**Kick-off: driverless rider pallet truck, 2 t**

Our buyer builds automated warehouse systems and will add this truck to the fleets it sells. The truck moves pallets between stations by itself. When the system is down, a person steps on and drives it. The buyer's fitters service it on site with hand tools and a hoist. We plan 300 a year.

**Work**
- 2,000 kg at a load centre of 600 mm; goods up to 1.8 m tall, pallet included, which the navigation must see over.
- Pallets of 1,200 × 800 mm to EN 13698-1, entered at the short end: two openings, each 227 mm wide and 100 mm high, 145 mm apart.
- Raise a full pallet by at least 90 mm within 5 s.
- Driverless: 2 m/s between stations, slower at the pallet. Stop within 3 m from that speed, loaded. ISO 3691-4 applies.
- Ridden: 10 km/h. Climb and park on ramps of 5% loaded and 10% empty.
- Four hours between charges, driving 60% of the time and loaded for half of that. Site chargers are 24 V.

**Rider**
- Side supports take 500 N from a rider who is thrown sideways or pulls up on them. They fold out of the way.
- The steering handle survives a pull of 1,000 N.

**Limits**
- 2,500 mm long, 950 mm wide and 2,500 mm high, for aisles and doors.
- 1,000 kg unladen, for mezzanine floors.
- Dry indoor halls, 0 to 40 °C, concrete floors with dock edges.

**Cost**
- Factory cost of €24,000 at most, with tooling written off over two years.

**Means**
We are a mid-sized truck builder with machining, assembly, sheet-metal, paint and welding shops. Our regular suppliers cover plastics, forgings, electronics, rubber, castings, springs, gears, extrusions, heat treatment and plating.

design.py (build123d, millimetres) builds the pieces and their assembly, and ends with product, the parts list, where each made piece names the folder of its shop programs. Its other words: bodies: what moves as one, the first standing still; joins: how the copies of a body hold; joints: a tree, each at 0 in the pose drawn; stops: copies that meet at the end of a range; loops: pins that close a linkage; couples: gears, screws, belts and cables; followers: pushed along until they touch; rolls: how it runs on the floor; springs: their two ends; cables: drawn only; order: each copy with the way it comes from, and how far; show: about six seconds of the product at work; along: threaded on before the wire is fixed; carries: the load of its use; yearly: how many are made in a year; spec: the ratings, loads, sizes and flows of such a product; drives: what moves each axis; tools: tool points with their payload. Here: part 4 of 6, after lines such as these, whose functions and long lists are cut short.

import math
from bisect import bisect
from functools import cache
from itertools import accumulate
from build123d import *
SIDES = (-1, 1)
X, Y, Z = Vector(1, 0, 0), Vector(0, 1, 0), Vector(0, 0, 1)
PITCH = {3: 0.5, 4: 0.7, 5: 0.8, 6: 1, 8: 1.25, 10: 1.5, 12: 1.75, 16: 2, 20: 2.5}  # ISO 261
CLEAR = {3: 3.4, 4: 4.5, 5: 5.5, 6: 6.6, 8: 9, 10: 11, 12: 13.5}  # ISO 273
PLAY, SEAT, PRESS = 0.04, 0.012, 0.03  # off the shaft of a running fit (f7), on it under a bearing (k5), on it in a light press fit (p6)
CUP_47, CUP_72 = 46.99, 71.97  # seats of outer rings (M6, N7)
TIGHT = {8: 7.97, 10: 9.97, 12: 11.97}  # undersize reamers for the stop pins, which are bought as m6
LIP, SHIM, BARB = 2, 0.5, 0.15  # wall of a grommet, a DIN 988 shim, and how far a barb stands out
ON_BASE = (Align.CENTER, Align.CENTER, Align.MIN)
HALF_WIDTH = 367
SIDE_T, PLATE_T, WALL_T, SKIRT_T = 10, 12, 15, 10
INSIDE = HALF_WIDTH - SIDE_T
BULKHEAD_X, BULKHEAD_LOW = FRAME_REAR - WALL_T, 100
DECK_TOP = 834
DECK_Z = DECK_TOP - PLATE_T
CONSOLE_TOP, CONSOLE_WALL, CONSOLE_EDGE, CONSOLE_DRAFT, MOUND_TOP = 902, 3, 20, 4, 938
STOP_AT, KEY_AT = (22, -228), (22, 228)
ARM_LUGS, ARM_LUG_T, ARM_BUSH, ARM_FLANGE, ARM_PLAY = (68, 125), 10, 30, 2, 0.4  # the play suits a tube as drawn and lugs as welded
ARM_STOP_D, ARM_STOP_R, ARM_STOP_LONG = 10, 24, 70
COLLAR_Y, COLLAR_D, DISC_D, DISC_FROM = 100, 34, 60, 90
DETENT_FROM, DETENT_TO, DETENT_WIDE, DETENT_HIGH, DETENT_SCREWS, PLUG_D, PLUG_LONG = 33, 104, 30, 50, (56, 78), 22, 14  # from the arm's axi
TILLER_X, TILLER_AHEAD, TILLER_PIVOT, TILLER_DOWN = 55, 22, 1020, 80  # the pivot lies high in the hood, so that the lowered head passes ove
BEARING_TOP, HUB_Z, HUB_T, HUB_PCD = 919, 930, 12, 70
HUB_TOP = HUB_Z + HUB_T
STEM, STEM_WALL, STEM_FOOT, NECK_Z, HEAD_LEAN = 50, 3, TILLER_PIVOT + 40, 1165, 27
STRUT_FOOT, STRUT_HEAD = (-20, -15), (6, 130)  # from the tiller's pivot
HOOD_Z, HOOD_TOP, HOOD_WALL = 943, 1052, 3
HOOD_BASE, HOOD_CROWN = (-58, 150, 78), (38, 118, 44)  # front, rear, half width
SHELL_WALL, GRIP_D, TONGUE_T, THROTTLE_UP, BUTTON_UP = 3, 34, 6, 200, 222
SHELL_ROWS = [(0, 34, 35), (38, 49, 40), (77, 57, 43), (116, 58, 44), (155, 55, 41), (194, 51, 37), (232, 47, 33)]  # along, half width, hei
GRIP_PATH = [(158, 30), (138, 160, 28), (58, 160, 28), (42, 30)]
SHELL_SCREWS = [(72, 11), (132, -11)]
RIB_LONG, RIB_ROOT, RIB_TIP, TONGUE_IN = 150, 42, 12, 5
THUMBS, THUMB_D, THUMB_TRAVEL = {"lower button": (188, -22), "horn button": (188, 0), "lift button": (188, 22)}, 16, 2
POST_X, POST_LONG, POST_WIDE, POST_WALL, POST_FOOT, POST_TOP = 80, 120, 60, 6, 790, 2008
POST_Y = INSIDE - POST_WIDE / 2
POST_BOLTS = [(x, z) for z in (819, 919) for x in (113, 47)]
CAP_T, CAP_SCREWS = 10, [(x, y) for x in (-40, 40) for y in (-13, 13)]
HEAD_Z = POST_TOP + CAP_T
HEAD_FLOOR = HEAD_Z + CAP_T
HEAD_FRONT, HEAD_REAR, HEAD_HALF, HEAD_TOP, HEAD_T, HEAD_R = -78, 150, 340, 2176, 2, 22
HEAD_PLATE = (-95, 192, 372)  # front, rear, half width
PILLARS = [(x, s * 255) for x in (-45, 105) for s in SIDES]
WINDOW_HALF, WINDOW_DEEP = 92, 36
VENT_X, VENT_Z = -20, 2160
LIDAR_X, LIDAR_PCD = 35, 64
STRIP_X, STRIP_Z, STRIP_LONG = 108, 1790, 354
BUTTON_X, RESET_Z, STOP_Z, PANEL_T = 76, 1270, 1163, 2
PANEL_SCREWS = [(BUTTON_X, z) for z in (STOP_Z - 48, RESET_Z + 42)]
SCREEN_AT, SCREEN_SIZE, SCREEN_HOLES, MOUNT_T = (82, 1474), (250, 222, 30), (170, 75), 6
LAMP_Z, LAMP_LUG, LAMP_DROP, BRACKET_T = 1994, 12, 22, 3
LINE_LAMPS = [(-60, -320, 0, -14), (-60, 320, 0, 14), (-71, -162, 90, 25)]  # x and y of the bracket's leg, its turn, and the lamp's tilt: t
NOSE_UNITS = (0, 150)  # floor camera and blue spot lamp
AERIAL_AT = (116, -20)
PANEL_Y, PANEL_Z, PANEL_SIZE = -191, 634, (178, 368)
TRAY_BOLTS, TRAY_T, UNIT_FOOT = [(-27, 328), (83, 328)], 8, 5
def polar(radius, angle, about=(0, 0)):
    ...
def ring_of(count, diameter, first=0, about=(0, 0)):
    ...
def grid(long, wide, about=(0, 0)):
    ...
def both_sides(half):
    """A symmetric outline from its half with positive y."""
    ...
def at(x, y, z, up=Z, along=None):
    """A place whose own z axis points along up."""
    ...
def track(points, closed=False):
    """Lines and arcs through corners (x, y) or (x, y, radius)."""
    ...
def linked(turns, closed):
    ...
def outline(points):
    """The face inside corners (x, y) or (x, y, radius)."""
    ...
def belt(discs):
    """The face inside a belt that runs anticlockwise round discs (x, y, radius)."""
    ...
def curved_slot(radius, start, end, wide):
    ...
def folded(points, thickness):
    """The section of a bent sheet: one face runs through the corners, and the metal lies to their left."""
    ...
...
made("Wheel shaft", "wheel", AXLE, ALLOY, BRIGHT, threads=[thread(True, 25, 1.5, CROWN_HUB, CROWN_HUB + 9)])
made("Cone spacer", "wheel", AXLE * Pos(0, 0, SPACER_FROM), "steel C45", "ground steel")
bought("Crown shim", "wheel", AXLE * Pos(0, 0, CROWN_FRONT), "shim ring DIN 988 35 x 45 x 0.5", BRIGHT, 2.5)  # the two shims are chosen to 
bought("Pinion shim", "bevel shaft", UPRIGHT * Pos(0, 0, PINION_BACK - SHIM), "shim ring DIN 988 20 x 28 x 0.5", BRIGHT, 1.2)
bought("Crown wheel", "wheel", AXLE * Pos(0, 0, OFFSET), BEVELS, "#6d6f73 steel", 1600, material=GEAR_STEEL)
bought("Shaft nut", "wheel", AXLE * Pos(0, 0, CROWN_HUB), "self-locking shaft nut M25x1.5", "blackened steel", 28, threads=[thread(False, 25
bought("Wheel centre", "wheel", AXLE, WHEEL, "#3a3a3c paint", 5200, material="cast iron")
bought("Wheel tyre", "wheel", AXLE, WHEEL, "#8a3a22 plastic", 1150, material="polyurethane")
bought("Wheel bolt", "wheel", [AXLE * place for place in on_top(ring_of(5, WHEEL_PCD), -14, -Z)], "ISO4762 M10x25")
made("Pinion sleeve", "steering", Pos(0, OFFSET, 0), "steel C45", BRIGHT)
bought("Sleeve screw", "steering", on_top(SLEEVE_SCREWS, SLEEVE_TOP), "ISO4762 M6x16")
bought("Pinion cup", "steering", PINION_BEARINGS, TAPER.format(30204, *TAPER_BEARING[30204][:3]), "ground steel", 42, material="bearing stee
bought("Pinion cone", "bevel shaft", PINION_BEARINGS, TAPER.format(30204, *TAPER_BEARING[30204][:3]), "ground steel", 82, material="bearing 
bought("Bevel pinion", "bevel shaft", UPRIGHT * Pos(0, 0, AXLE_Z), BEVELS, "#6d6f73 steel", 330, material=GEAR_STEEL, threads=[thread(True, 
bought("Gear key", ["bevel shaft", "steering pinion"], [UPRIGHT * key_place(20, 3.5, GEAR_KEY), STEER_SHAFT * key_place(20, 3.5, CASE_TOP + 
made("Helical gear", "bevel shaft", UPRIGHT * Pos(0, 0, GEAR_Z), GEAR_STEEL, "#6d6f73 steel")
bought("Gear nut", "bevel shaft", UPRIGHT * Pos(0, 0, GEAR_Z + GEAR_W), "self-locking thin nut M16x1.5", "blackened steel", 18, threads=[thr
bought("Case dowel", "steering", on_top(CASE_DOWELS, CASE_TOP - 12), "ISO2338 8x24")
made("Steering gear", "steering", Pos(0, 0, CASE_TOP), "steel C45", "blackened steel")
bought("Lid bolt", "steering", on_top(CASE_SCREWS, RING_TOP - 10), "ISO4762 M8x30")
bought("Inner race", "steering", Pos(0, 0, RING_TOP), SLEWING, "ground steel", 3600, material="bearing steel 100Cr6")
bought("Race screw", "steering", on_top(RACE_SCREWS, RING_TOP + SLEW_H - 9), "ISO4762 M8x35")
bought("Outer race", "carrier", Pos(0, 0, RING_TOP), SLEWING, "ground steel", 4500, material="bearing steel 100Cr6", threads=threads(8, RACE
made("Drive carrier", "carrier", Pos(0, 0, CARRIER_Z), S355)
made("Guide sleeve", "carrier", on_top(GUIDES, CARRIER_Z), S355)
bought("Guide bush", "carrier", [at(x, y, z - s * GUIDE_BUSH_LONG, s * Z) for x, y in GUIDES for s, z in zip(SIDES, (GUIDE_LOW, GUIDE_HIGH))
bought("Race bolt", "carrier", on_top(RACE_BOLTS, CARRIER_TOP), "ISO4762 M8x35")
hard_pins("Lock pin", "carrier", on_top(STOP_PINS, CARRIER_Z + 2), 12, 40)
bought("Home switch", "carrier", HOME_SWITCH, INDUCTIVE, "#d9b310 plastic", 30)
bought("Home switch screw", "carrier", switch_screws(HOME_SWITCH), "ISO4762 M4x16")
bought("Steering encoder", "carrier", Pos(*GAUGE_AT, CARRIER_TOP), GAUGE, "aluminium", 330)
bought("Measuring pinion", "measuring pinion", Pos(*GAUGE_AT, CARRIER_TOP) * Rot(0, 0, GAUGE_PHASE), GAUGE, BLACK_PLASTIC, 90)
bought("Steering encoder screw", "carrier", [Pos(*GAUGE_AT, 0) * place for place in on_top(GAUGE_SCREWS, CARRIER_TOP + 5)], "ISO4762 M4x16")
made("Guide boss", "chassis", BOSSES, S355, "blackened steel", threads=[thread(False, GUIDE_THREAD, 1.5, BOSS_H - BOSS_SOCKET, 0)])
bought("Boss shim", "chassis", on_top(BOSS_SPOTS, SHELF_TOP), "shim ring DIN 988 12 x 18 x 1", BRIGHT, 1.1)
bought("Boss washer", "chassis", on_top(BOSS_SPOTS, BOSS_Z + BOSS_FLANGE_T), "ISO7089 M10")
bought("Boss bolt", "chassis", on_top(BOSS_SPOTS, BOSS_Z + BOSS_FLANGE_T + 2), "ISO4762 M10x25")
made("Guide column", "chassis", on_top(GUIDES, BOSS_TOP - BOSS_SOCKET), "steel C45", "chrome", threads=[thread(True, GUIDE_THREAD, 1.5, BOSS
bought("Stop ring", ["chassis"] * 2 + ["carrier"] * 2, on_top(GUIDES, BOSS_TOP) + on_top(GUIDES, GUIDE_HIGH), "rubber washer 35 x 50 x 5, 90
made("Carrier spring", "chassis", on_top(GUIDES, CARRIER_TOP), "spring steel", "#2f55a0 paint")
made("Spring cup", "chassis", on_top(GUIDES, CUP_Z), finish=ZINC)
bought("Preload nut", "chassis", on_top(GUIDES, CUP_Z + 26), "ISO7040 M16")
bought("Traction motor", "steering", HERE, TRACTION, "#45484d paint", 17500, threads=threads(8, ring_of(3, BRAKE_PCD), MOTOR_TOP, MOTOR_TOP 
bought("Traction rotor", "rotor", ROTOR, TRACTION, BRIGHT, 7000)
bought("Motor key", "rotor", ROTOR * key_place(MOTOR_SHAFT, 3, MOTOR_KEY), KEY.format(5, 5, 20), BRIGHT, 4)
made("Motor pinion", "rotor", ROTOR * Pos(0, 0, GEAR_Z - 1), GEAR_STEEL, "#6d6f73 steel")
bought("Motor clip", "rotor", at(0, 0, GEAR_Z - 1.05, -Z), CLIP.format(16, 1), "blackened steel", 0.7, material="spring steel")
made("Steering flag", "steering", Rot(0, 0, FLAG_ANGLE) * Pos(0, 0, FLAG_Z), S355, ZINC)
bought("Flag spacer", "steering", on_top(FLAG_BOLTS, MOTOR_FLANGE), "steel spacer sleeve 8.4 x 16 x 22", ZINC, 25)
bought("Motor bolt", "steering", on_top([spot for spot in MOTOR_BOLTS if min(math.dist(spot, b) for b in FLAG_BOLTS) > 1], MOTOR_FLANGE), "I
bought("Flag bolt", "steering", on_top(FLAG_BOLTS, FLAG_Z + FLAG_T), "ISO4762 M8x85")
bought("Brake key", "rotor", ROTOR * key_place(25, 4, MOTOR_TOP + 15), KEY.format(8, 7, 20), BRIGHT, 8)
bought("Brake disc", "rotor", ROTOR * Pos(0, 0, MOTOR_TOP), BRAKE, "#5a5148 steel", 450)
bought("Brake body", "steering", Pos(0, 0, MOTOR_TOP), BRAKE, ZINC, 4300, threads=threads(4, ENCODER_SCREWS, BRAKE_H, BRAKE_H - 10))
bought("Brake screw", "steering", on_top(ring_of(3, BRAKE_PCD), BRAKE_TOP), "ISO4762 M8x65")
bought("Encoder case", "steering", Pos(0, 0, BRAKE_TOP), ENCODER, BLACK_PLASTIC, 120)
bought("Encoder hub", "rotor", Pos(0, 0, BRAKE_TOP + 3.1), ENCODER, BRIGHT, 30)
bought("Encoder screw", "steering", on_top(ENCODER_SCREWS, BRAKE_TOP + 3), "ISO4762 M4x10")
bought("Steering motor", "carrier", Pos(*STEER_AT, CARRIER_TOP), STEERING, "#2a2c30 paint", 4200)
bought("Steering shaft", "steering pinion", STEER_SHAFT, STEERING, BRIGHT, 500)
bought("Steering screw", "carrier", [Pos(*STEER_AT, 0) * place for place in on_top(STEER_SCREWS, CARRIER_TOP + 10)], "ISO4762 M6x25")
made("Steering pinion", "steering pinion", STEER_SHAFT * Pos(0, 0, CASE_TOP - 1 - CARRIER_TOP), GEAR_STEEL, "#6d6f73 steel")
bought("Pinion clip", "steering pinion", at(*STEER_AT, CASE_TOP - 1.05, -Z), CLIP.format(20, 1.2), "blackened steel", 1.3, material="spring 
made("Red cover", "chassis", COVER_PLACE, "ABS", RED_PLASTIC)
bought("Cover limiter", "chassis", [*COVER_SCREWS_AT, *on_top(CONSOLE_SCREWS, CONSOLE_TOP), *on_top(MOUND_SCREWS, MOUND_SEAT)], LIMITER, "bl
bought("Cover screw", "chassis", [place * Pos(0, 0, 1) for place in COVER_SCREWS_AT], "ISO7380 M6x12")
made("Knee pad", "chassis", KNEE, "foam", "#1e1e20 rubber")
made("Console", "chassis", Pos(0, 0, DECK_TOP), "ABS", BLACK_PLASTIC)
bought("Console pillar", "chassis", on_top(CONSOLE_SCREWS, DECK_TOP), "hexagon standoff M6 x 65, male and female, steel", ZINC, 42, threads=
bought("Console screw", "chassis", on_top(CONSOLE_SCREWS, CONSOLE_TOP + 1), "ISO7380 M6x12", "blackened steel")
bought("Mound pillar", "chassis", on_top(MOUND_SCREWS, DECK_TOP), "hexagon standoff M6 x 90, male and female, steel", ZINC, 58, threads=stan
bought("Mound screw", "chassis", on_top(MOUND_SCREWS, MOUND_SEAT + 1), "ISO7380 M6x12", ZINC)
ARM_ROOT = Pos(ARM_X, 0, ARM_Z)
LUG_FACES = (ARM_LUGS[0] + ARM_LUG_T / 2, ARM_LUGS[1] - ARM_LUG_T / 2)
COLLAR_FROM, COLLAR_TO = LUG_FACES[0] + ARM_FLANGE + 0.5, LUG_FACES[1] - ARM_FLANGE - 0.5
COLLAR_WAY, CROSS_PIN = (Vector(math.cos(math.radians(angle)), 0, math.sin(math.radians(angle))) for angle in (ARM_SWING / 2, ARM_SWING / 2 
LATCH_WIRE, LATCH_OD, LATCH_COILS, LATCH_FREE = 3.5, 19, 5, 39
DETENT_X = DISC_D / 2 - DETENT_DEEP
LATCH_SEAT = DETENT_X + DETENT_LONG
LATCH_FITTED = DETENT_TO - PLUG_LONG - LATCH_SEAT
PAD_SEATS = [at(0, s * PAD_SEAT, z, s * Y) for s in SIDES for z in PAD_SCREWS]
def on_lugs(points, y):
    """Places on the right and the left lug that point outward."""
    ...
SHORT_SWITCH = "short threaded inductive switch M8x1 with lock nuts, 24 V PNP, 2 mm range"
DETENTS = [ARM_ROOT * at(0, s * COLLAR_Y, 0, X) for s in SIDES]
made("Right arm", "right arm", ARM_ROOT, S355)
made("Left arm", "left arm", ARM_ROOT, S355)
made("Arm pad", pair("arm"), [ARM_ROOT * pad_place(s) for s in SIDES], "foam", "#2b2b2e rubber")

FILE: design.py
bought("Pad screw", pair("arm", 4), [pad * seat for pad in AT["Arm pad"] for seat in PAD_SEATS], "ISO7380 M5x25", ZINC)
made("Arm collar", pair("arm"), [ARM_ROOT * at(0, s * COLLAR_Y, 0, s * Y, COLLAR_WAY) for s in SIDES], GEAR_STEEL, "blackened steel")
bought("Collar pin", pair("arm"), [ARM_ROOT * at(*(Y * (s * COLLAR_Y) - CROSS_PIN * 25), CROSS_PIN) for s in SIDES], "spring pin ISO 8752 8 x 50", "blackened steel", 12)
hard_pins("Arm stop", "chassis", on_lugs([ARM_STOP], (sum(ARM_LUGS) - ARM_STOP_LONG) / 2), ARM_STOP_D, ARM_STOP_LONG)
bought("Arm switch", "chassis", on_lugs([ARM_SWITCH], COLLAR_TO + 1), SHORT_SWITCH, "brass", 6, threads=[thread(True, 8, 1, 0, 16)])
bought("Arm switch nut", "chassis", on_lugs([ARM_SWITCH], LUG_FACES[1] + ARM_LUG_T), SHORT_SWITCH, "brass", 2, threads=[thread(False, 8, 1, 0, 3)])
made("Arm bush", "chassis", [ARM_ROOT * at(0, s * y, 0, -way * s * Y) for s in SIDES for way, y in zip(SIDES, LUG_FACES)], "acetal (POM)", BLACK_PLASTIC)
made("Detent housing", "chassis", [ARM_ROOT * Pos(0, s * COLLAR_Y, 0) for s in SIDES], finish="blackened steel", threads=[{"male": False, "d": PLUG_D, "pitch": 1.5, "from": [DETENT_TO, 0, 0], "to": [DETENT_TO - PLUG_LONG - 3, 0, 0]}])
bought("Detent screw", "chassis", on_top(DETENT_BOLTS, DECK_Z, -Z), "ISO4762 M8x25")
made("Detent plunger", pair("detent"), [place * Pos(0, 0, DETENT_X) for place in DETENTS], GEAR_STEEL, "ground steel")
made("Arm spring", "chassis", [place * Pos(0, 0, LATCH_SEAT) for place in DETENTS], "spring steel", "blackened steel")
bought("Detent plug", "chassis", [place * Pos(0, 0, DETENT_TO) for place in DETENTS], "screw plug DIN 908 M22x1.5", ZINC, 52, threads=[thread(True, PLUG_D, 1.5, 0, -PLUG_LONG)])


def make_arm_spring():
    return make_ring(LATCH_OD - 2 * LATCH_WIRE, LATCH_OD, LATCH_FITTED)


# ---------------------------------------------------------------- Tiller
SWIVEL = Pos(TILLER_X, 0, 0)
PITCH_AT = (TILLER_X + TILLER_AHEAD, TILLER_PIVOT)
KNUCKLE = Pos(PITCH_AT[0], 0, PITCH_AT[1])
HEAD_WAY = Vector(-math.sin(math.radians(HEAD_LEAN)), 0, math.cos(math.radians(HEAD_LEAN)))
HEAD = at(PITCH_AT[0], 0, NECK_Z, HEAD_WAY.cross(Y), HEAD_WAY)
STEM_IN = STEM / 2 - STEM_WALL
LOWER_BEARING, UPPER_BEARING = DECK_TOP + 2, BEARING_TOP - 12
SENSOR_H = 26
TAB_T, TAB_SCREW_Z = 4, 963
MODULE_SCREWS = [(166, s * 13) for s in SIDES]
SWIVEL_PIN = (-HUB_PCD / 2, 0)
WING_Y = 56
# Two switches read a lobe on each cheek of the stem. Within the brake zone of either end of the tiller's swing they lose it, and the ridden truck stops
BRAKE_ZONE, LOBE_R, PITCH_SWITCH_ANGLE, SWITCH_LUG_Y = 10, 49, 270, 27
PITCH_SWITCH = polar(LOBE_R - 5, PITCH_SWITCH_ANGLE)

def make_tiller_housing():
    seat = CUP_47 / 2
    with BuildPart() as housing:
        turned([(24, DECK_TOP - 6), (27, DECK_TOP - 6), (27.5, DECK_TOP - 5.5), (27.5, DECK_TOP), (43, DECK_TOP), (43, BEARING_TOP - 1), (42, BEARING_TOP), (24, BEARING_TOP), (seat, BEARING_TOP - 0.5), (seat, UPPER_BEARING),
                (21, UPPER_BEARING), (21, LOWER_BEARING + 12), (seat, LOWER_BEARING + 12), (seat, DECK_TOP - 5.5)])
        drill(on_top([(x - TILLER_X, y) for x, y in TILLER_SCREWS], BEARING_TOP), CLEAR[6], BEARING_TOP - DECK_TOP)
    return housing.part


def make_tiller_hub():
    thick, groove = CIRCLIP[25]
    low, r = DECK_Z - SENSOR_H - 2, (25 + SEAT) / 2
    with BuildPart() as hub:
        turned([(6, low), (9.5, low), (10, low + 0.5), (10, DECK_Z), (12, DECK_Z), (r, DECK_Z + 1), (r, LOWER_BEARING - thick - 0.1), (groove / 2, LOWER_BEARING - thick - 0.1), (groove / 2, LOWER_BEARING), (r, LOWER_BEARING),
                (r, BEARING_TOP), (15.5, BEARING_TOP), (15.5, HUB_Z), (48, HUB_Z), (48, HUB_TOP), (6, HUB_TOP)])
        drill([(*SWIVEL_PIN, HUB_TOP)], TIGHT[8], HUB_T)
    return hub.part


def make_hub_lug():
    foot = HUB_TOP - TILLER_PIVOT
    with BuildPart() as lug:
        with BuildSketch(Plane.XZ):
            add(belt([(0, 0, 17), (*STRUT_FOOT, 12), (-38, foot, 0), (18, foot, 0)]))
            holes([(0, 0)], 14)
            holes([STRUT_FOOT], 8)
        extrude(amount=5, both=True)
    return lug.part


def make_switch_lug():
    x, foot = PITCH_SWITCH[0], HUB_TOP - TILLER_PIVOT
    with BuildPart() as lug:
        with BuildSketch(Plane.XZ):
            add(belt([(*PITCH_SWITCH, 10), (x - 7, foot, 0), (x + 13, foot, 0)]))
            holes([PITCH_SWITCH], 8.5)
        extrude(amount=TAB_T / 2, both=True)
    return lug.part


def hood_side(z, inset):
    """The y of the hood's flat side at that height."""
    lean = (HOOD_BASE[2] - HOOD_CROWN[2]) / (HOOD_TOP - HOOD_Z)
    return HOOD_BASE[2] - lean * (z - HOOD_Z) - inset * math.hypot(1, lean)


HOOD_SCREWS = [at(TILLER_X, s * hood_side(TAB_SCREW_Z, 0), TAB_SCREW_Z, Vector(0, s * (HOOD_TOP - HOOD_Z), HOOD_BASE[2] - HOOD_CROWN[2]).normalized()) for s in SIDES]


def make_hood_tab():
    top = TAB_SCREW_Z + 8
    with BuildPart() as tab:
        extrude(Plane.YZ * folded([(28, HUB_TOP), (hood_side(HUB_TOP, HOOD_WALL), HUB_TOP, 2 * TAB_T), (hood_side(top, HOOD_WALL), top)], TAB_T), 12, both=True)
        drill([SWIVEL.inverse() * HOOD_SCREWS[1]], 4, HOOD_WALL + TAB_T + 1)
    return tab.part


def hood_body(inset, skirt=0):
    high = HOOD_TOP - HOOD_Z
    with BuildPart() as body:
        for z in (-skirt, high - inset):
            front, rear, half, radius = (a + (b - a) * z / high for a, b in zip((*HOOD_BASE, 66), (*HOOD_CROWN, 26)))
            front, rear = (edge + s * inset * math.hypot(1, (HOOD_BASE[k] - HOOD_CROWN[k]) / high) for k, (edge, s) in enumerate(((front, 1), (rear, -1))))
            with BuildSketch(Plane.XY.offset(z)):
                with Locations(((front + rear) / 2 - TILLER_X, 0)):
                    RectangleRounded(rear - front, 2 * hood_side(HOOD_Z + z, inset), radius - inset)
        loft(ruled=True)
        fillet(body.edges().group_by(Axis.Z)[-1], 10 - inset)
    return body.part


HOOD_SLOT = (-30 - TILLER_X, TILLER_AHEAD + STEM / 2 + 3, STEM / 2 + 5, 10)  # front, rear, half width, corner


def make_tiller_hood():
    front, rear, half, corner = HOOD_SLOT
    with BuildPart() as hood:
        add(hood_body(0))
        add(hood_body(HOOD_WALL, 2), mode=Mode.SUBTRACT)
        block(front, rear, -half, half, 10, HOOD_TOP - HOOD_Z + 1, corner, Mode.SUBTRACT)
        drill([Pos(-TILLER_X, 0, -HOOD_Z) * place * Pos(0, 0, 1) for place in HOOD_SCREWS], 5.5, HOOD_WALL + 2)
    return hood.part


def make_tiller_stem():
    with BuildPart() as stem:
        extrude(Pos(0, 0, STEM_FOOT - TILLER_PIVOT) * box_section(STEM, STEM, STEM_WALL), NECK_Z - STEM_FOOT + STEM, dir=Z)
        split(bisect_by=Plane((0, 0, NECK_Z - TILLER_PIVOT), z_dir=HEAD_WAY), keep=Keep.BOTTOM)
        drill([at(STRUT_HEAD[0], STEM / 2, STRUT_HEAD[1], Y)], 8, STEM)
    return stem.part


def make_stem_cheek():
    """Its slot ends the tiller's swing, on the gas spring's lower pin."""
    top, radius, upright = STEM_FOOT - TILLER_PIVOT + 25, math.hypot(*STRUT_FOOT), math.degrees(math.atan2(STRUT_FOOT[1], STRUT_FOOT[0]))
    lobe = [Vector(polar(LOBE_R, PITCH_SWITCH_ANGLE - down)) for down in (TILLER_DOWN - BRAKE_ZONE, TILLER_DOWN / 2, BRAKE_ZONE)]
    with BuildPart() as cheek:
        with BuildSketch(Plane.XZ):
            Circle(37)
            add(Face(linked([[Vector(0, 0)], lobe], True)))
            add(outline([(-18, 0), (18, 0), (18, top, 2), (-18, top, 2)]))
            holes([(0, 0)], 12)
            add(curved_slot(radius, upright - TILLER_DOWN + 0.35, upright - 0.35, 8.4), mode=Mode.SUBTRACT)
        extrude(amount=3, both=True)
    return cheek.part


def make_head_tongue():
    with BuildPart() as tongue:
        with BuildSketch():
            add(outline(both_sides([(-TONGUE_IN, STEM_IN), (176, STEM_IN, 5)])))
            holes([*MODULE_SCREWS, *((x, s * y) for x, y in SHELL_SCREWS for s in SIDES)], 4)
        extrude(amount=TONGUE_T / 2, both=True)
    return tongue.part


def make_tongue_rib():
    """Two carry the stem's side walls on along the tongue's edges: 1000 N on the top bar gives 105 MPa in them."""
    with BuildPart() as rib:
        extrude(Plane.XZ * outline(both_sides([(0, RIB_ROOT / 2), (RIB_LONG, RIB_TIP / 2, 3)])), STEM_WALL / 2, both=True)
    return rib.part


def make_tiller_pin():
    return headed_pin(2 * STEM_IN, 12, 6)


def make_swing_pin():
    return headed_pin(2 * STEM_IN, 8, 16)


def make_strut_pin():
    return headed_pin(STEM, 8, 4)


STRUT_LONG = math.dist(STRUT_FOOT, STRUT_HEAD)
STRUT_WAY = Vector(STRUT_HEAD[0] - STRUT_FOOT[0], 0, STRUT_HEAD[1] - STRUT_FOOT[1]).normalized()


def make_strut_rod():
    with BuildPart() as rod:
        with Locations(at(0, 0, 0, Y)):
            Cylinder(9, 10)
        post([(0, 0)], 8, 6, STRUT_LONG - 54)
        drill([at(0, 6, 0, Y)], 8.1, 12)
    return rod.part


def make_strut_tube():
    with BuildPart() as tube:
        turned([(4.05, STRUT_LONG - 72), (9, STRUT_LONG - 72, 2), (9, STRUT_LONG - 12, 3), (4, STRUT_LONG - 12), (4, STRUT_LONG - 6), (0, STRUT_LONG - 6), (0, STRUT_LONG - 16), (4.05, STRUT_LONG - 16)])
        with Locations(at(0, 0, STRUT_LONG, Y)):
            Cylinder(9, 10)
        drill([at(0, 6, STRUT_LONG, Y)], 8.1, 12)
    return tube.part


@cache
def shell_body(inset):
    """Half of the tiller's head with both grips, outside or inside."""
    past, last = bool(inset), len(SHELL_ROWS) - 1
    with BuildPart() as body:
        add(Solid.make_loft([section(x + past * ((k == last) - (k == 0)), inset - half, half - inset, 0, high - inset, 3.5, -past, 0.03) for k, (x, half, high) in enumerate(SHELL_ROWS)]))
        for s in SIDES:
            path = track([(x, s * y, *r) for x, y, *r in GRIP_PATH])
            r = GRIP_D / 2 - inset
            ring = Wire([Edge.make_three_point_arc((-r, 0), (0, r), (r, 0)), *([Edge.make_line((r, 0), (-r, 0))] if not inset else Wire.make_polygon([(r, 0), (r, -1), (-r, -1), (-r, 0)], close=False).edges())])
            add(Solid.sweep(Plane(path @ 0, x_dir=Z.cross(path % 0), z_dir=path % 0) * Face(ring), path))
    return body.part


def shell_bosses():
    with BuildPart() as bosses:
        with Locations(*on_top(SHELL_SCREWS, TONGUE_T / 2)):
            Cone(6.5, 7.3, 44, align=ON_BASE)
    return bosses.part


def shell_wells():
    """What the cavity's steel leaves free: the screws' wells and holes."""
    with BuildPart() as wells:
        with Locations(*on_top(SHELL_SCREWS, TONGUE_T / 2 + SHELL_WALL)):
            Cone(4, 4.8, 44, align=ON_BASE)
        post(SHELL_SCREWS, CLEAR[4], TONGUE_T / 2, TONGUE_T / 2 + SHELL_WALL)
    return wells.part


def shell_notch():
    with BuildPart() as notch:
        with Locations(at(THROTTLE_UP, 0, 0, Y)):
            Cylinder(5, 2 * WING_Y)
    return notch.part


def make_tiller_shell():
    with BuildPart() as shell:
        add(shell_body(0))
        add([shell_body(SHELL_WALL) - shell_bosses(), shell_wells(), shell_notch()], mode=Mode.SUBTRACT)
    return shell.part


def make_button_shell():
    """The half that lies uppermost when the tiller is pulled down."""
    with BuildPart() as shell:
        add(make_tiller_shell())
        drill(on_top(THUMBS.values(), 45), THUMB_D + 1, 25)
    return shell.part


def cup_body(long, wide, corner, high, edge, inset):
    with BuildPart() as body:
        with BuildSketch():
            RectangleRounded(long - 2 * inset, wide - 2 * inset, corner - inset)
        extrude(amount=high - inset, taper=2)
        fillet(body.edges().group_by(Axis.Z)[-1], edge - inset)
    return body.part


BUTTON, WING = (86, 110, 32, 52, 20), (64, 28, 13.5, 34, 8)  # long, wide, corner, high, edge


def make_belly_button():
    with BuildPart() as button:
        add(cup_body(*BUTTON, 0))
        add(cup_body(*BUTTON, 2.5), mode=Mode.SUBTRACT)
        with Locations((0, 0, 30)):
            Cone(7, 7.3, BUTTON[3] - 31, align=ON_BASE)
        with Locations((0, 0, 30)):
            Cone(5, 4.85, BUTTON[3] - 32.5, align=ON_BASE, mode=Mode.SUBTRACT)  # a drafted socket that the plunger's barb bites into
    return button.part


def make_throttle_wing():
    with BuildPart() as wing:
        add(cup_body(*WING, 0))
        add(cup_body(*WING, 2.5), mode=Mode.SUBTRACT)
        with BuildSketch(Plane.XY.offset(12)):
            RectangleRounded(9, 9, 1.5)
        extrude(amount=WING[3] - 13, taper=-0.55)
        with BuildSketch(Plane.XY.offset(12)):
            Rectangle(6.05, 6.05)
        extrude(amount=WING[3] - 14.5, taper=0.55, mode=Mode.SUBTRACT)  # a drafted socket that the shaft's barb bites into
    return wing.part


def make_switch_module():
    with BuildPart() as module:
        block(180, 226, -32, 32, -18, 18, 5)
        block(158, 181, -20, 20, TONGUE_T / 2, TONGUE_T / 2 + 4, 3)
        drill(on_top(MODULE_SCREWS, TONGUE_T / 2 + 4), CLEAR[4], 4)
        drill([at(THROTTLE_UP, 32, 0, Y)], 8.6, 64)
        drill([at(THROTTLE_UP, 10, 0, Y)], 12.2, 20)
        drill([at(226, 0, 0, X)], 10.1, 19)
        drill(on_top(THUMBS.values(), -18, -Z), 8.1, 14)
    return module.part


def make_thumb_button():
    with BuildPart() as button:
        turned([(0, 7), (4, 7), (4, 18 + THUMB_TRAVEL), (THUMB_D / 2, 18 + THUMB_TRAVEL), (THUMB_D / 2, 41, 2), (0, 41)])
    return button.part


def make_throttle_shaft():
    end = WING_Y + WING[3] - 2.5
    with BuildPart() as shaft:
        turned(both_sides([(0, WING_Y), (4.25, WING_Y), (4.25, 9.9), (6, 9.9)]))
        block(-3, 3, -3, 3, -end, end)
        for s in SIDES:
            extrude(at(0, 0, s * (end - 6), s * Z) * outline(both_sides([(-3 - BARB, 3 + BARB), (3 + BARB, 3 + BARB)])), 1, taper=10)  # a barb for the wing
    return shaft.part


def make_button_plunger():
    with BuildPart() as plunger:
        turned([(0, -10), (5, -10), (5, 30), (4.93, 40), (4.93 + BARB, 40), (4.92, 41), (4.86, BUTTON[3] - 2.5), (0, BUTTON[3] - 2.5)])
    return plunger.part


def make_angle_sensor():
    return hollow_sensor_case(76, SENSOR_H, [(0, y) for _, y in SENSOR_SCREWS], 32)


def on_switch_lugs(y, outward=1):
    return [KNUCKLE * at(PITCH_SWITCH[0], s * y, PITCH_SWITCH[1], outward * s * Y) for s in SIDES]


def cross_pin(point, grip):
    return KNUCKLE * at(point[0], -grip / 2, point[1], -Y)


STRUT = "gas spring with eyes 8/18, stroke 36, length 150, 500 N"  # it lifts the tiller with 10 N m where that weighs down with 3.8
MODULE = "tiller switch module with sprung Hall throttle, reversing switch, lift, lower and horn buttons and CAN, 24 V"
ANGLE = "hollow-shaft angle sensor 76 mm with clamp ring, two channels, 5 V"
TILLER_BEARINGS = [SWIVEL * Pos(0, 0, z) for z in (LOWER_BEARING, UPPER_BEARING)]
SHELLS = [HEAD, HEAD * Rot(180, 0, 0)]
STRUT_PLACE = KNUCKLE * at(STRUT_FOOT[0], 0, STRUT_FOOT[1], STRUT_WAY)
made("Tiller housing", "chassis", SWIVEL, "aluminium 6061-T6", "aluminium")
bought("Housing screw", "chassis", on_top(TILLER_SCREWS, BEARING_TOP), "ISO4762 M6x95")
bought("Tiller bearing outer", "chassis", TILLER_BEARINGS, "BEARING 6005")
bought("Tiller bearing inner", "tiller hub", TILLER_BEARINGS, "BEARING 6005")
made("Tiller hub", "tiller hub", SWIVEL, S355)
made("Hub lug", "tiller hub", [KNUCKLE * Pos(0, s * 10.5, 0) for s in SIDES], S355)
made("Hood tab", "tiller hub", [SWIVEL * Rot(0, 0, turn) for turn in (180, 0)])
made("Switch lug", "tiller hub", [KNUCKLE * Pos(0, s * (SWITCH_LUG_Y + TAB_T / 2), 0) for s in SIDES])
bought("Pitch switch", "tiller hub", on_switch_lugs(STEM_IN + 1), SHORT_SWITCH, "brass", 6, threads=[thread(True, 8, 1, 0, 16)])
bought("Pitch switch nut", "tiller hub", on_switch_lugs(SWITCH_LUG_Y + TAB_T) + on_switch_lugs(SWITCH_LUG_Y, -1), SHORT_SWITCH, "brass", 2, threads=[thread(False, 8, 1, 0, 3)])
hard_pins("Swivel pin", "tiller hub", SWIVEL * Pos(*SWIVEL_PIN, HUB_TOP - 22), 8, 20)
bought("Hub clip", "tiller hub", at(TILLER_X, 0, LOWER_BEARING - 0.05, -Z), CLIP.format(25, 1.2), "blackened steel", 1.9, material="spring steel")
bought("Angle sensor", "chassis", at(TILLER_X, 0, DECK_Z, -Z), ANGLE, BLACK_PLASTIC, 110)
bought("Angle sensor hub", "tiller hub", at(TILLER_X, 0, DECK_Z - 3.1, -Z), ANGLE, BRIGHT, 40)
bought("Sensor screw", "chassis", on_top(SENSOR_SCREWS, DECK_Z - 3, -Z), "ISO4762 M4x12")
bought("Tiller bush", "tiller hub", [KNUCKLE * at(0, s * 5.5, 0, s * Y) for s in SIDES], "wrapped composite bush 12 x 14 x 10", "tin-plated steel", 3)
made("Tiller stem", "tiller", KNUCKLE)
made("Stem cheek", "tiller", [KNUCKLE * Pos(0, s * (STEM_IN - 3), 0) for s in SIDES], S355)
made("Head tongue", "tiller", HEAD, S355)
made("Tongue rib", "tiller", [HEAD * Pos(0, s * (STEM - STEM_WALL) / 2, 0) for s in SIDES], S355)
made("Tiller pin", "tiller", cross_pin((0, 0), 2 * STEM_IN), ALLOY, ZINC)
made("Swing pin", "tiller hub", cross_pin(STRUT_FOOT, 2 * STEM_IN), ALLOY, ZINC)
made("Strut pin", "tiller", cross_pin(STRUT_HEAD, STEM), ALLOY, "blackened steel")

bought("Tiller clip", "tiller", clip_place(AT["Tiller pin"][0], 2 * STEM_IN), CLIP.format(12, 1), "blackened steel", 0.5, material="spring steel")
bought("Strut clip", ["tiller hub", "tiller"], [clip_place(AT["Swing pin"][0], 2 * STEM_IN), clip_place(AT["Strut pin"][0], STEM)], CLIP.format(8, 0.8), "blackened steel", 0.2, material="spring steel")
bought("Strut rod", "strut rod", STRUT_PLACE, STRUT, "chrome", 45)
bought("Strut tube", "strut tube", STRUT_PLACE, STRUT, BLACK, 70)
made("Tiller hood", "tiller hub", SWIVEL * Pos(0, 0, HOOD_Z), "ABS", BLACK_PLASTIC)
bought("Hood washer", "tiller hub", HOOD_SCREWS, "EPDM washer 4 x 12 x 1.5", "black rubber", 0.2, material="rubber EPDM")
bought("Hood screw", "tiller hub", [place * Pos(0, 0, 1.5) for place in HOOD_SCREWS], "ISO7380 M4x10", "blackened steel")
bought("Switch module", "tiller", HEAD, MODULE, "grey plastic", 110)
bought("Throttle shaft", "throttle", HEAD * at(THROTTLE_UP, 0, 0, Y, Z), MODULE, BRIGHT, 60)
bought("Button plunger", "belly button", HEAD * at(BUTTON_UP, 0, 0, X, Z), MODULE, "grey plastic", 6)
bought("Thumb button", list(THUMBS), screws_on(HEAD, THUMBS.values(), 0, -Z), MODULE, "grey plastic", 4)
bought("Module screw", "tiller", [HEAD * place for place in on_top(MODULE_SCREWS, TONGUE_T / 2 + 4)], "ISO4762 M4x10")
made("Tiller shell", "tiller", SHELLS[0], "PA6", BLACK_PLASTIC)
made("Button shell", "tiller", SHELLS[1], "PA6", BLACK_PLASTIC)
bought("Shell screw", "tiller", [shell * place for shell in SHELLS for place in on_top(SHELL_SCREWS, TONGUE_T / 2 + SHELL_WALL)], "ISO4762 M4x10", "blackened steel")
made("Belly button", "belly button", AT["Button plunger"][0], "PA6", RED_PLASTIC)
made("Throttle wing", "throttle", [HEAD * at(THROTTLE_UP, s * WING_Y, 0, s * Y, Z) for s in SIDES], "PA6", RED_PLASTIC)


# ---------------------------------------------------------------- Gantry
HEAD_MID = (HEAD_FRONT + HEAD_REAR) / 2
POST_PORT = (0, -7)
STRIP_SCREWS = [(STRIP_X, STRIP_Z + s * (STRIP_LONG / 2 - 9)) for s in SIDES]
SCREEN_BOLTS = [(SCREEN_AT[0], SCREEN_AT[1] + s * 36) for s in SIDES]
CAPS = [at(POST_X, s * POST_Y, POST_TOP, Z, s * X) for s in SIDES]
LAMPS = [Pos(x, y, HEAD_Z) * Rot(0, 0, turn) for x, y, turn, _ in LINE_LAMPS]
LAMP_FOOT = [(22, s * 9) for s in SIDES]
NOSES = [Pos(HEAD_PLATE[0], y, HEAD_Z) for y in NOSE_UNITS]
NOSE_FOOT = [(32, s * 12) for s in SIDES]
NOSE_FACE = Pos(-4, 0, 0) * at(0, 0, 0, Vector(-1, 0, -1).normalized(), Y) * Pos(0, -30, BRACKET_T)  # tilted 45 degrees toward the floor
NOSE_HOLES = [(s * 12, 0) for s in SIDES]
COMPUTER, COMPUTER_HOLES = Pos(55, -135, HEAD_FLOOR) * Rot(0, 0, 90), grid(176, 100)
NETWORK, NETWORK_HOLES = Pos(55, 120, HEAD_FLOOR) * Rot(0, 0, 90), grid(118, 60)
CAMERA_X, CAMERA_HOLES = HEAD_FRONT + 24, [(0, s * 60) for s in SIDES]
HEAD_PORTS = [(-30, -285), (-30, 285), (-30, -120), (-40, 32), (-40, 182)]
HEAD_VENTS = [at(VENT_X, s * HEAD_HALF, VENT_Z, s * Y) for s in SIDES]


def gantry_post(side, taps, ports):
    def outer(points):
        return [at(x - POST_X, side * POST_WIDE / 2, z, side * Y) for x, z in points]

    with BuildPart() as tube:
        extrude(Pos(0, 0, POST_FOOT) * box_section(POST_LONG, POST_WIDE, POST_WALL), POST_TOP - POST_FOOT, dir=Z)
        for points, size in [(POST_BOLTS, CLEAR[12]), (STRIP_SCREWS, 5), ([(STRIP_X, STRIP_Z)], 12), taps, ports]:
            drill(outer(points), size, POST_WALL)
    return tube.part


def make_right_post():
    return gantry_post(-1, (PANEL_SCREWS, 5), ([(BUTTON_X, RESET_Z), (BUTTON_X, STOP_Z)], 50))


def make_left_post():
    return gantry_post(1, (SCREEN_BOLTS, 6), ([SCREEN_AT], 20))


def make_nut_plate():
    with BuildPart() as plate:
        with BuildSketch(Plane.XZ):
            add(outline([(x, z, 3) for x, z in ((POST_X - 49, POST_FOOT + 8), (POST_X + 49, POST_FOOT + 8), (POST_X + 49, POST_FOOT + 150), (POST_X - 49, POST_FOOT + 150))]))
            holes(POST_BOLTS, 12)
        extrude(amount=PLATE_T / 2, both=True)
    return plate.part


def make_post_cap():
    with BuildPart() as cap:
        with BuildSketch():
            RectangleRounded(POST_LONG, POST_WIDE, 2 * POST_WALL)
            holes(CAP_SCREWS, 8)
            holes([POST_PORT], 28)
        extrude(amount=CAP_T)
    return cap.part


def make_head_plate():
    front, rear, half = HEAD_PLATE
    cap_screws = [spot for cap in CAPS for spot in in_plan(cap, CAP_SCREWS)]
    with BuildPart() as plate:
        with BuildSketch():
            add(outline(both_sides([(front, half, 15), (rear, half, 15)])))
            holes(cap_screws, CLEAR[8])
            holes([spot for cap in CAPS for spot in in_plan(cap, [POST_PORT])], 28)
            holes(PILLARS, CLEAR[6])
            holes([spot for lamp in LAMPS for spot in in_plan(lamp, LAMP_FOOT)] + [spot for nose in NOSES for spot in in_plan(nose, NOSE_FOOT)], 6)
            holes(in_plan(COMPUTER, COMPUTER_HOLES) + in_plan(NETWORK, NETWORK_HOLES), 4)
            holes([AERIAL_AT], 10)
            holes(HEAD_PORTS, PORT_D)
        extrude(amount=CAP_T)
        sink(on_top(cap_screws, CAP_T), 8)
    return plate.part


def head_wall():
    extrude(folded([(HEAD_MID, HEAD_HALF), (HEAD_FRONT, HEAD_HALF, HEAD_R), (HEAD_FRONT, -HEAD_HALF, HEAD_R), (HEAD_MID, -HEAD_HALF)], HEAD_T), HEAD_TOP - HEAD_FLOOR, dir=Z)


def make_head_front():
    high = HEAD_TOP - HEAD_FLOOR
    with BuildPart() as wall:
        head_wall()
        extrude(Plane.YZ * outline([(-WINDOW_HALF, high + 1), (-WINDOW_HALF, high - WINDOW_DEEP, 5), (WINDOW_HALF, high - WINDOW_DEEP, 5), (WINDOW_HALF, high + 1)]), 100, dir=-X, mode=Mode.SUBTRACT)
        drill([Pos(0, 0, -HEAD_FLOOR) * vent for vent in HEAD_VENTS], 8.5, HEAD_T)
    return wall.part


def make_head_vent():
    with BuildPart() as vent:
        turned([(0, 5), (6.5, 5, 2), (6.5, 0), *shank(8, 8)])
        drill([at(0, 0, -8, -Z)], 4, 11)
        drill([at(*(way * 6.5 + Z * 2), way) for way in (X, Y)], 1.5, 13)
    return vent.part


def make_head_back():
    with BuildPart() as wall:
        head_wall()
    return wall.part


def make_head_roof():
    with BuildPart() as roof:
        with BuildSketch():
            add(outline(both_sides([(HEAD_FRONT, HEAD_HALF, HEAD_R), (HEAD_REAR, HEAD_HALF, HEAD_R)])))
            holes(PILLARS, CLEAR[6])
            holes(ring_of(4, LIDAR_PCD, 45, (LIDAR_X, 0)), CLEAR[4])
            holes([(LIDAR_X, 0)], 20)
            holes([(CAMERA_X, y) for _, y in CAMERA_HOLES], CLEAR[4])
        extrude(amount=HEAD_T)
    return roof.part


def make_head_pillar():
    high = HEAD_TOP - HEAD_FLOOR
    with BuildPart() as pillar:
        post([(0, 0)], 16, 0, high)
        tap([at(0, 0, high), at(0, 0, 0, -Z)], 6, 14)
    return pillar.part


def make_lamp_bracket():
    with BuildPart() as bracket:
        extrude(Plane.XZ * folded([(36, 0), (0, 0, 2 * BRACKET_T), (0, LAMP_Z - HEAD_Z - 11)], BRACKET_T), 18, both=True)
        drill(on_top(LAMP_FOOT, 0), CLEAR[6], BRACKET_T)
        drill([at(BRACKET_T, 0, LAMP_Z - HEAD_Z, X)], CLEAR[8], BRACKET_T)
    return bracket.part


def make_line_lamp():
    """It hangs by the lug on its back, and is aimed about its own length before the screw is tightened."""
    with BuildPart() as lamp:
        extrude(Plane.YZ.offset(-LAMP_LUG / 2) * outline([(21, -LAMP_DROP, 6), (-21, -LAMP_DROP, 6), (-21, -LAMP_DROP - 26), (21, -LAMP_DROP - 26)]), 82, both=True)
        extrude(Plane.YZ * belt([(0, 0, 12), (-14, -LAMP_DROP, 0), (14, -LAMP_DROP, 0)]), LAMP_LUG, dir=-X)
        drill([at(0, 0, 0, X)], 8, LAMP_LUG)
    return lamp.part


def make_line_lens():
    top = -LAMP_DROP - 26
    with BuildPart() as lens:
        extrude(Plane.YZ.offset(-LAMP_LUG / 2) * outline([(18, top), (-18, top), (-18, top - 10, 8), (18, top - 10, 8)]), 76, both=True)
    return lens.part


def make_nose_bracket():
    with BuildPart() as bracket:
        extrude(Plane.XZ * folded([(44, 0), (-4, 0, BRACKET_T), polar(46, 135, (-4, 0))], BRACKET_T), 24, both=True)
        drill(on_top(NOSE_FOOT, 0), CLEAR[6], BRACKET_T)
        drill([NOSE_FACE * Pos(x, y, 0) for x, y in NOSE_HOLES], CLEAR[4], BRACKET_T)
    return bracket.part


def make_floor_camera():
    with BuildPart() as camera:
        block(-58, 58, -18, 18, 0, 28, 14)
        drill(on_top([(x, 0) for x in (-38, 0, 38)], 28), 14, 2)
        drill(on_top(NOSE_HOLES, 0, -Z), 4, 8)
    return camera.part


def make_blue_spot():
    with BuildPart() as lamp:
        turned([(0, 0), (24, 0, 3), (27, 32), (23, 32), (23, 30), (0, 30)])
        drill(on_top(NOSE_HOLES, 0, -Z), 4, 8)
    return lamp.part


def make_head_camera():
    with BuildPart() as camera:
        block(-18, 18, -86, 86, -32, 0, 6)
        drill([at(-18, y, -17, -X) for y in (-60, -20, 20, 60)], 16, 3)
        drill(on_top(CAMERA_HOLES, 0), 4, 8)
    return camera.part


def make_lidar():
    with BuildPart() as lidar:
        turned([(0, 0), (42, 0), (42, 22), (38, 24), (36, 58), (38, 60), (38, 66, 4), (0, 66)])
        drill(on_top(ring_of(4, LIDAR_PCD, 45), 0, -Z), 4, 8)
    return lidar.part


def make_aerial():
    with BuildPart() as aerial:
        turned([(0, 125), (8, 125, 6), (8, 75), (5, 70), (5, 22), (9, 18), (9, 0), *shank(10, 14)])
    return aerial.part


def make_amber_strip():
    with BuildPart() as strip:
        block(-STRIP_LONG / 2, STRIP_LONG / 2, -17, 17, 0, 12, 5)
        fillet(strip.edges().group_by(Axis.Z)[-1], 4)
        ends = on_top([(z - STRIP_Z, 0) for _, z in STRIP_SCREWS], 12)
        drill(ends, CLEAR[5], 12)
        drill(ends, 10, 6)
    return strip.part


def make_button_panel():
    with BuildPart() as panel:
        with BuildSketch(Plane.XZ):
            with Locations((BUTTON_X, (PANEL_SCREWS[0][1] + PANEL_SCREWS[1][1]) / 2)):
                RectangleRounded(68, PANEL_SCREWS[1][1] - PANEL_SCREWS[0][1] + 20, 6)
            holes([(BUTTON_X, RESET_Z), (BUTTON_X, STOP_Z)], 22.3)  # IEC 60947-5-1
            holes(PANEL_SCREWS, CLEAR[5])
        extrude(amount=PANEL_T)
    return panel.part


def make_screen_plate():
    bolts = [(z - SCREEN_AT[1], 0) for _, z in SCREEN_BOLTS]
    with BuildPart() as plate:
        with BuildSketch():
            RectangleRounded(SCREEN_HOLES[1] + 28, SCREEN_HOLES[0] + 24, 8)
            holes(grid(*SCREEN_HOLES[::-1]), CLEAR[5])
            holes(bolts, CLEAR[6])
            holes([(0, 0)], 20)
        extrude(amount=MOUNT_T)
        sink(on_top(bolts, MOUNT_T), 6)
    return plate.part


def make_screen():
    wide, high, deep = SCREEN_SIZE
    with BuildPart() as screen:
        block(-high / 2, high / 2, -wide / 2, wide / 2, 0, deep, 6)
        block(16 - high / 2, high / 2 - 16, 14 - wide / 2, wide / 2 - 14, deep - 1.5, deep, 2, Mode.SUBTRACT)
        drill(on_top(grid(*SCREEN_HOLES[::-1]), 0, -Z), 5, 9)
    return screen.part


def make_stop_body():
    with BuildPart() as body:
        turned([(0, 6), (9.1, 6), (9.1, 11), (14.75, 11, 1), (14.75, 1.5), (27, 1.5), (27, 0), (11, 0), (11, -13), (0, -13)])
    return body.part


def make_stop_head():
    with BuildPart() as head:
        turned([(0, 39), (20, 39, 9), (20, 20, 1.5), (9, 20), (9, 6), (0, 6)])
    return head.part


def make_stop_contacts():
    with BuildPart() as contacts:
        block(-14.5, 14.5, -14.5, 14.5, -19, -13, 2)
        block(-10, 10, -19, 19, -47, -19)
    return contacts.part


def make_reset_button():
    with BuildPart() as button:
        turned([(0, 9), (11, 9), (11, 10), (17, 10, 2), (17, 0), (11, 0), (11, -14), (9, -14), (9, -38), (0, -38)])
    return button.part


def make_key_switch():
    with BuildPart() as switch:
        turned([(0, 8), (15, 8, 2), (15, 0), (11, 0), (11, -14), (9, -14), (9, -38), (0, -38)])
        block(-8, 8, -1.2, 1.2, 8, 20)
    return switch.part


def make_computer():
    with BuildPart() as case:
        finned_case(190, 125, 58, COMPUTER_HOLES, 4, 10)
    return case.part


def make_network_switch():
    with BuildPart() as case:
        finned_case(132, 80, 32, NETWORK_HOLES, 4)
        for k in range(6):
            block(-46 + 16 * k, -34 + 16 * k, 31, 40, 10, 22, mode=Mode.SUBTRACT)
    return case.part


STOP = "mushroom emergency stop for a 22 mm hole, twist release, two opening contacts 24 V 6 A"
RESET = "push button 22 mm, steel, lit, 1 NO"
KEY_SWITCH = "key switch for a 22 mm hole, off, manual, automatic, four poles, 24 V 20 A"
LINE_LAMP = "red LED line lamp 164 mm, 24 V 9 W"
VENT = "membrane vent plug M8 with nut"
PANEL_Y_OUT = -INSIDE - PANEL_T
STOPS = [at(BUTTON_X, PANEL_Y_OUT, STOP_Z, -Y), Pos(*STOP_AT, CONSOLE_TOP)]
SCREEN = at(SCREEN_AT[0], INSIDE, SCREEN_AT[1], Y, Z)
LAMP_PLACES = [lamp * Pos(0, 0, LAMP_Z - HEAD_Z) * Rot(tilt, 0, 0) for lamp, (*_, tilt) in zip(LAMPS, LINE_LAMPS)]
NUT_22 = [thread(False, 22, 1.5, 0, 6)]
POST_PLACES = [at(x, s * HALF_WIDTH, z, s * Y) for x, z in POST_BOLTS for s in SIDES]
made("Right post", "chassis", Pos(POST_X, -POST_Y, 0))
made("Left post", "chassis", Pos(POST_X, POST_Y, 0))
made("Nut plate", "chassis", [Pos(0, s * (INSIDE - POST_WALL - PLATE_T / 2), 0) for s in SIDES])
made("Post cap", "chassis", CAPS)
bought("Post bolt", "chassis", POST_PLACES[:2], "ISO4017 M12x30", ZINC)
bought("Post foot bolt", "chassis", POST_PLACES[2:], "ISO4017 M12x30", "blackened steel")
made("Head plate", "chassis", Pos(0, 0, HEAD_Z), finish="#3a3a3d paint")
grommets("Head grommet", "chassis", on_top(HEAD_PORTS, HEAD_Z), PORT_D, CAP_T)
bought("Cap screw", "chassis", [place for cap in CAPS for place in screws_on(cap, CAP_SCREWS, 2 * CAP_T)], "ISO10642 M8x20", "blackened steel")
made("Head front", "chassis", Pos(0, 0, HEAD_FLOOR), "steel DC01")
made("Head back", "chassis", Pos(2 * HEAD_MID, 0, HEAD_FLOOR) * Rot(0, 0, 180), "steel DC01")
made("Head roof", "chassis", Pos(0, 0, HEAD_TOP), "steel DC01")
bought("Head vent", "chassis", HEAD_VENTS, VENT, "grey plastic", 2, threads=[thread(True, 8, PITCH[8], 0, -8)])
bought("Head vent nut", "chassis", [vent * at(0, 0, -HEAD_T, -Z) for vent in HEAD_VENTS], VENT, "grey plastic", 1, threads=[thread(False, 8, PITCH[8], 0, 3)])
made("Head pillar", "chassis", on_top(PILLARS, HEAD_FLOOR), "aluminium 6061-T6", "aluminium")
bought("Pillar screw", "chassis", on_top(PILLARS, HEAD_Z, -Z), "ISO7380 M6x20", "blackened steel")
bought("Roof screw", "chassis", on_top(PILLARS, HEAD_TOP + HEAD_T), "ISO7380 M6x12", "blackened steel")
bought("Lidar", "chassis", Pos(LIDAR_X, 0, HEAD_TOP + HEAD_T), "3D navigation lidar 360 degrees, 24 V 8 W, Ethernet", "#55575b plastic", 480, threads=threads(4, ring_of(4, LIDAR_PCD, 45), 0, 8))
bought("Lidar screw", "chassis", on_top(ring_of(4, LIDAR_PCD, 45, (LIDAR_X, 0)), HEAD_TOP, -Z), "ISO4762 M4x8")
bought("Head camera", "chassis", Pos(CAMERA_X, 0, HEAD_TOP), "stereo camera 172 mm, 24 V 4 W, Ethernet", "#0c0c0e plastic", 260, threads=threads(4, CAMERA_HOLES, 0, -8))
bought("Camera screw", "chassis", screws_on(AT["Head camera"][0], CAMERA_HOLES, HEAD_T), "ISO7380 M4x8", "blackened steel")
bought("Computer", "chassis", COMPUTER, "fanless navigation computer with WLAN, CAN and Ethernet, 24 V 45 W", "#8d9094 paint", 1900)
bought("Network switch", "chassis", NETWORK, "Ethernet switch, 6 powered ports, 24 V 45 W", "#2f55a0 paint", 380)
bought("Computer screw", "chassis", screws_on(COMPUTER, COMPUTER_HOLES, UNIT_FOOT) + screws_on(NETWORK, NETWORK_HOLES, UNIT_FOOT), "ISO4762 M4x12")
bought("Aerial", "chassis", at(*AERIAL_AT, HEAD_Z, -Z), "WLAN rod aerial, M10 stud", "#9a9a9e plastic", 30, threads=[thread(True, 10, 1.5, 0, -14)])
made("Lamp bracket", "chassis", LAMPS)
made("Nose bracket", "chassis", NOSES)
bought("Bracket screw", "chassis", [place for lamp in LAMPS for place in screws_on(lamp, LAMP_FOOT, -BRACKET_T, -Z)] + [place for nose in NOSES for place in screws_on(nose, NOSE_FOOT, -BRACKET_T, -Z)], "ISO7380 M6x12", "blackened steel")
bought("Line lamp", "chassis", LAMP_PLACES, LINE_LAMP, "#2a2a2c paint", 280, threads=[{"male": False, "d": 8, "pitch": 1.25, "from": [0, 0, 0], "to": [-LAMP_LUG, 0, 0]}])
bought("Line lens", "chassis", LAMP_PLACES, LINE_LAMP, "#ff3a24 plastic", 50)
bought("Lamp screw", "chassis", [place * at(BRACKET_T, 0, 0, X) for place in LAMP_PLACES], "ISO7380 M8x12", "blackened steel")
bought("Floor camera", "chassis", NOSES[0] * NOSE_FACE, "depth camera 116 mm, 24 V 3 W, Ethernet", "#0c0c0e plastic", 160, threads=threads(4, NOSE_HOLES, 0, 8))
bought("Blue spot", "chassis", NOSES[1] * NOSE_FACE, "blue LED spot lamp 54 mm, 24 V 6 W", "#1a1a22 paint", 150, threads=threads(4, NOSE_HOLES, 0, 8))
bought("Nose screw", "chassis", [place for nose in NOSES for place in screws_on(nose * NOSE_FACE, NOSE_HOLES, -BRACKET_T, -Z)], "ISO7380 M4x8", "blackened steel")
bought("Amber strip", "chassis", [at(STRIP_X, s * INSIDE, STRIP_Z, s * Y, Z) for s in SIDES], "amber LED light bar 354 x 34, 24 V 5 W", "#ffb81c plastic", 140)
bought("Strip screw", "chassis", [at(x, s * (INSIDE + 6), z, s * Y) for s in SIDES for x, z in STRIP_SCREWS], "ISO4762 M5x12")
made("Button panel", "chassis", Pos(0, -INSIDE, 0), "steel DC01")
bought("Panel screw", "chassis", [at(x, PANEL_Y_OUT, z, -Y) for x, z in PANEL_SCREWS], "ISO7380 M5x8", "blackened steel")
bought("Stop body", "chassis", STOPS, STOP, "#d9b310 plastic", 14, threads=[thread(True, 22, 1.5, -0.5, -13)])
bought("Stop head", "chassis", STOPS, STOP, RED_PLASTIC, 14)
bought("Stop nut", "chassis", [stop * at(0, 0, -wall, -Z) for stop, wall in zip(STOPS, (PANEL_T, CONSOLE_WALL))], STOP, "grey plastic", 4, threads=NUT_22)
bought("Stop contacts", "chassis", STOPS, STOP, "grey plastic", 28)
bought("Reset button", "chassis", at(BUTTON_X, PANEL_Y_OUT, RESET_Z, -Y), RESET, "stainless steel", 40, threads=[thread(True, 22, 1.5, 0, -14)])
bought("Reset nut", "chassis", at(BUTTON_X, -INSIDE, RESET_Z, Y), RESET, ZINC, 6, threads=NUT_22)
bought("Key switch", "chassis", Pos(*KEY_AT, CONSOLE_TOP), KEY_SWITCH, BLACK_PLASTIC, 50, threads=[thread(True, 22, 1.5, 0, -14)])
bought("Key switch nut", "chassis", at(*KEY_AT, CONSOLE_TOP - CONSOLE_WALL, -Z), KEY_SWITCH, "grey plastic", 4, threads=NUT_22)
made("Screen plate", "chassis", SCREEN)
bought("Screen plate screw", "chassis", [at(x, INSIDE + MOUNT_T, z, Y) for x, z in SCREEN_BOLTS], "ISO10642 M6x12")
bought("Screen", "chassis", SCREEN * Pos(0, 0, MOUNT_T), "touch screen 10 inch, 24 V 10 W, Ethernet", "#151517 plastic", 1400, threads=threads(5, grid(*SCREEN_HOLES[::-1]), 0, 9))
bought("Screen screw", "chassis", screws_on(SCREEN, grid(*SCREEN_HOLES[::-1]), 0, -Z), "ISO7380 M5x12", "blackened steel")


# ---------------------------------------------------------------- Electrics
MOUNT = at(BULKHEAD_X - TRAY_T, PANEL_Y, 0, -X, Z)  # on the controller plate: x runs up, y across
TRACTION_UNIT, TRACTION_HOLES = MOUNT * Pos(548, 0, 0), grid(156, 110)
STEERING_UNIT, STEERING_HOLES = MOUNT * Pos(678, 0, 0) * Rot(0, 0, 90), grid(126, 50)
IO_BOARD, IO_SIZE, IO_HOLES = MOUNT * Pos(764, 0, 0) * Rot(0, 0, 90), (132, 80), grid(122, 70)
BOARD_T, BOARD_OFF, BOARD_CORNER, BOARD_HOLE = 1.6, 10, 3, 3.2


def on_tray(side, x, z):
    return at(x, side * (INSIDE - TRAY_T), z, -side * Y, X)


CONTACTOR, CONTACTOR_HOLES = on_tray(-1, 50, 420), [(s * 38, 0) for s in SIDES]
FUSE, FUSE_HOLES = on_tray(-1, 45, 510), [(s * 46, 0) for s in SIDES]
STEERING_FUSE, SMALL_HOLES = on_tray(-1, 60, 600), [(s * 33, 0) for s in SIDES]
PRECHARGE, BRAKE_BUFFER = on_tray(-1, 50, 468), on_tray(-1, 60, 557)
SAFETY, SAFETY_HOLES = on_tray(1, 35, 575), grid(116, 70)
CONVERTER, CONVERTER_HOLES = on_tray(1, 35, 470), grid(106, 44)
HORN, HORN_HOLES = on_tray(1, 45, 385), [(s * 42, 0) for s in SIDES]
IMU = Pos(*IMU_AT, DECK_TOP)


def make_controller_plate():
    with BuildPart() as plate:
        with BuildSketch(Plane.YZ):
            with Locations((PANEL_Y, PANEL_Z)):
                RectangleRounded(*PANEL_SIZE, 6)
            holes(PANEL_SCREWS_AT, CLEAR[8])
            for place, points, size in ((TRACTION_UNIT, TRACTION_HOLES, 6), (STEERING_UNIT, STEERING_HOLES, 4), (IO_BOARD, IO_HOLES, 3)):
                holes([(p.Y, p.Z) for p in spots(place, points)], size)
        extrude(amount=TRAY_T)
    return plate.part


def side_tray(units):
    with BuildPart() as tray:
        with BuildSketch(Plane.XZ):
            add(outline([(-45, 308, 6), (110, 308, 6), (110, 635, 6), (-45, 635, 6)]))
            holes(TRAY_BOLTS, 8)
            for place, points, size in units:
                holes([(p.X, p.Z) for p in spots(place, points)], size)
        extrude(amount=TRAY_T / 2, both=True)
    return tray.part


def make_power_tray():
    return side_tray([(CONTACTOR, CONTACTOR_HOLES, 5), (FUSE, FUSE_HOLES, 5), *((place, SMALL_HOLES, 5) for place in (STEERING_FUSE, PRECHARGE, BRAKE_BUFFER))])


def make_safety_tray():
    return side_tray([(SAFETY, SAFETY_HOLES, 4), (CONVERTER, CONVERTER_HOLES, 4), (HORN, HORN_HOLES, 4)])


TRACTION_POLES = [(40, y) for y in (-48, -24, 0, 24, 48)]  # B+, B-, U, V, W


def make_traction_controller():
    with BuildPart() as case:
        finned_case(172, 136, 50, TRACTION_HOLES, 6)
        post(TRACTION_POLES, 16, 50, 64)
        block(-55, -30, -35, 35, 50, 66, 4)  # signal socket
    return case.part


def make_steering_controller():
    with BuildPart() as case:
        finned_case(140, 70, 40, STEERING_HOLES, 4, 6)
    return case.part


def make_main_contactor():
    with BuildPart() as contactor:
        finned_case(90, 50, 46, CONTACTOR_HOLES, 5)
        post([(s * 16, 0) for s in SIDES], 8, 46, 58)
    return contactor.part


def make_fuse_holder():
    with BuildPart() as holder:
        finned_case(106, 40, 24, FUSE_HOLES, 5)
        post([(s * 28, 0) for s in SIDES], 8, 24, 38)
        block(-22, 22, -10, 10, 24, 32, 2)
    return holder.part


def make_strip_holder():
    """A strip fuse or a shunt between two studs."""
    with BuildPart() as holder:
        finned_case(80, 32, 20, SMALL_HOLES, 5)
        post([(s * 18, 0) for s in SIDES], 8, 20, 34)
        block(-12, 12, -8, 8, 20, 26, 2)
    return holder.part


def make_potted_module():
    with BuildPart() as case:
        finned_case(80, 32, 28, SMALL_HOLES, 5)
    return case.part


def make_safety_controller():
    with BuildPart() as case:
        finned_case(130, 92, 48, SAFETY_HOLES, 4)
    return case.part


def make_converter():
    with BuildPart() as case:
        finned_case(120, 64, 38, CONVERTER_HOLES, 4, 6)
    return case.part


def make_horn():
    with BuildPart() as horn:
        block(-49, 49, -9, 9, 0, UNIT_FOOT, 4)
        turned([(0, 0), (33, 0), (35, 26), (30, 30), (12, 26), (0, 26)])
        drill(on_top(HORN_HOLES, UNIT_FOOT), CLEAR[4], UNIT_FOOT)
    return horn.part


def make_inertial_unit():
    with BuildPart() as case:
        finned_case(68, 40, 22, IMU_HOLES, 4)
    return case.part


def bare_board(size, fixing):
    with BuildPart() as board:
        with BuildSketch():
            RectangleRounded(*size, BOARD_CORNER)
            holes(fixing, BOARD_HOLE)
        extrude(amount=BOARD_T)
    return board.part


def make_output_board():
    return bare_board(IO_SIZE, IO_HOLES)


made("Controller plate", "chassis", Pos(BULKHEAD_X - TRAY_T, 0, 0), "aluminium 5052-H32", "aluminium")
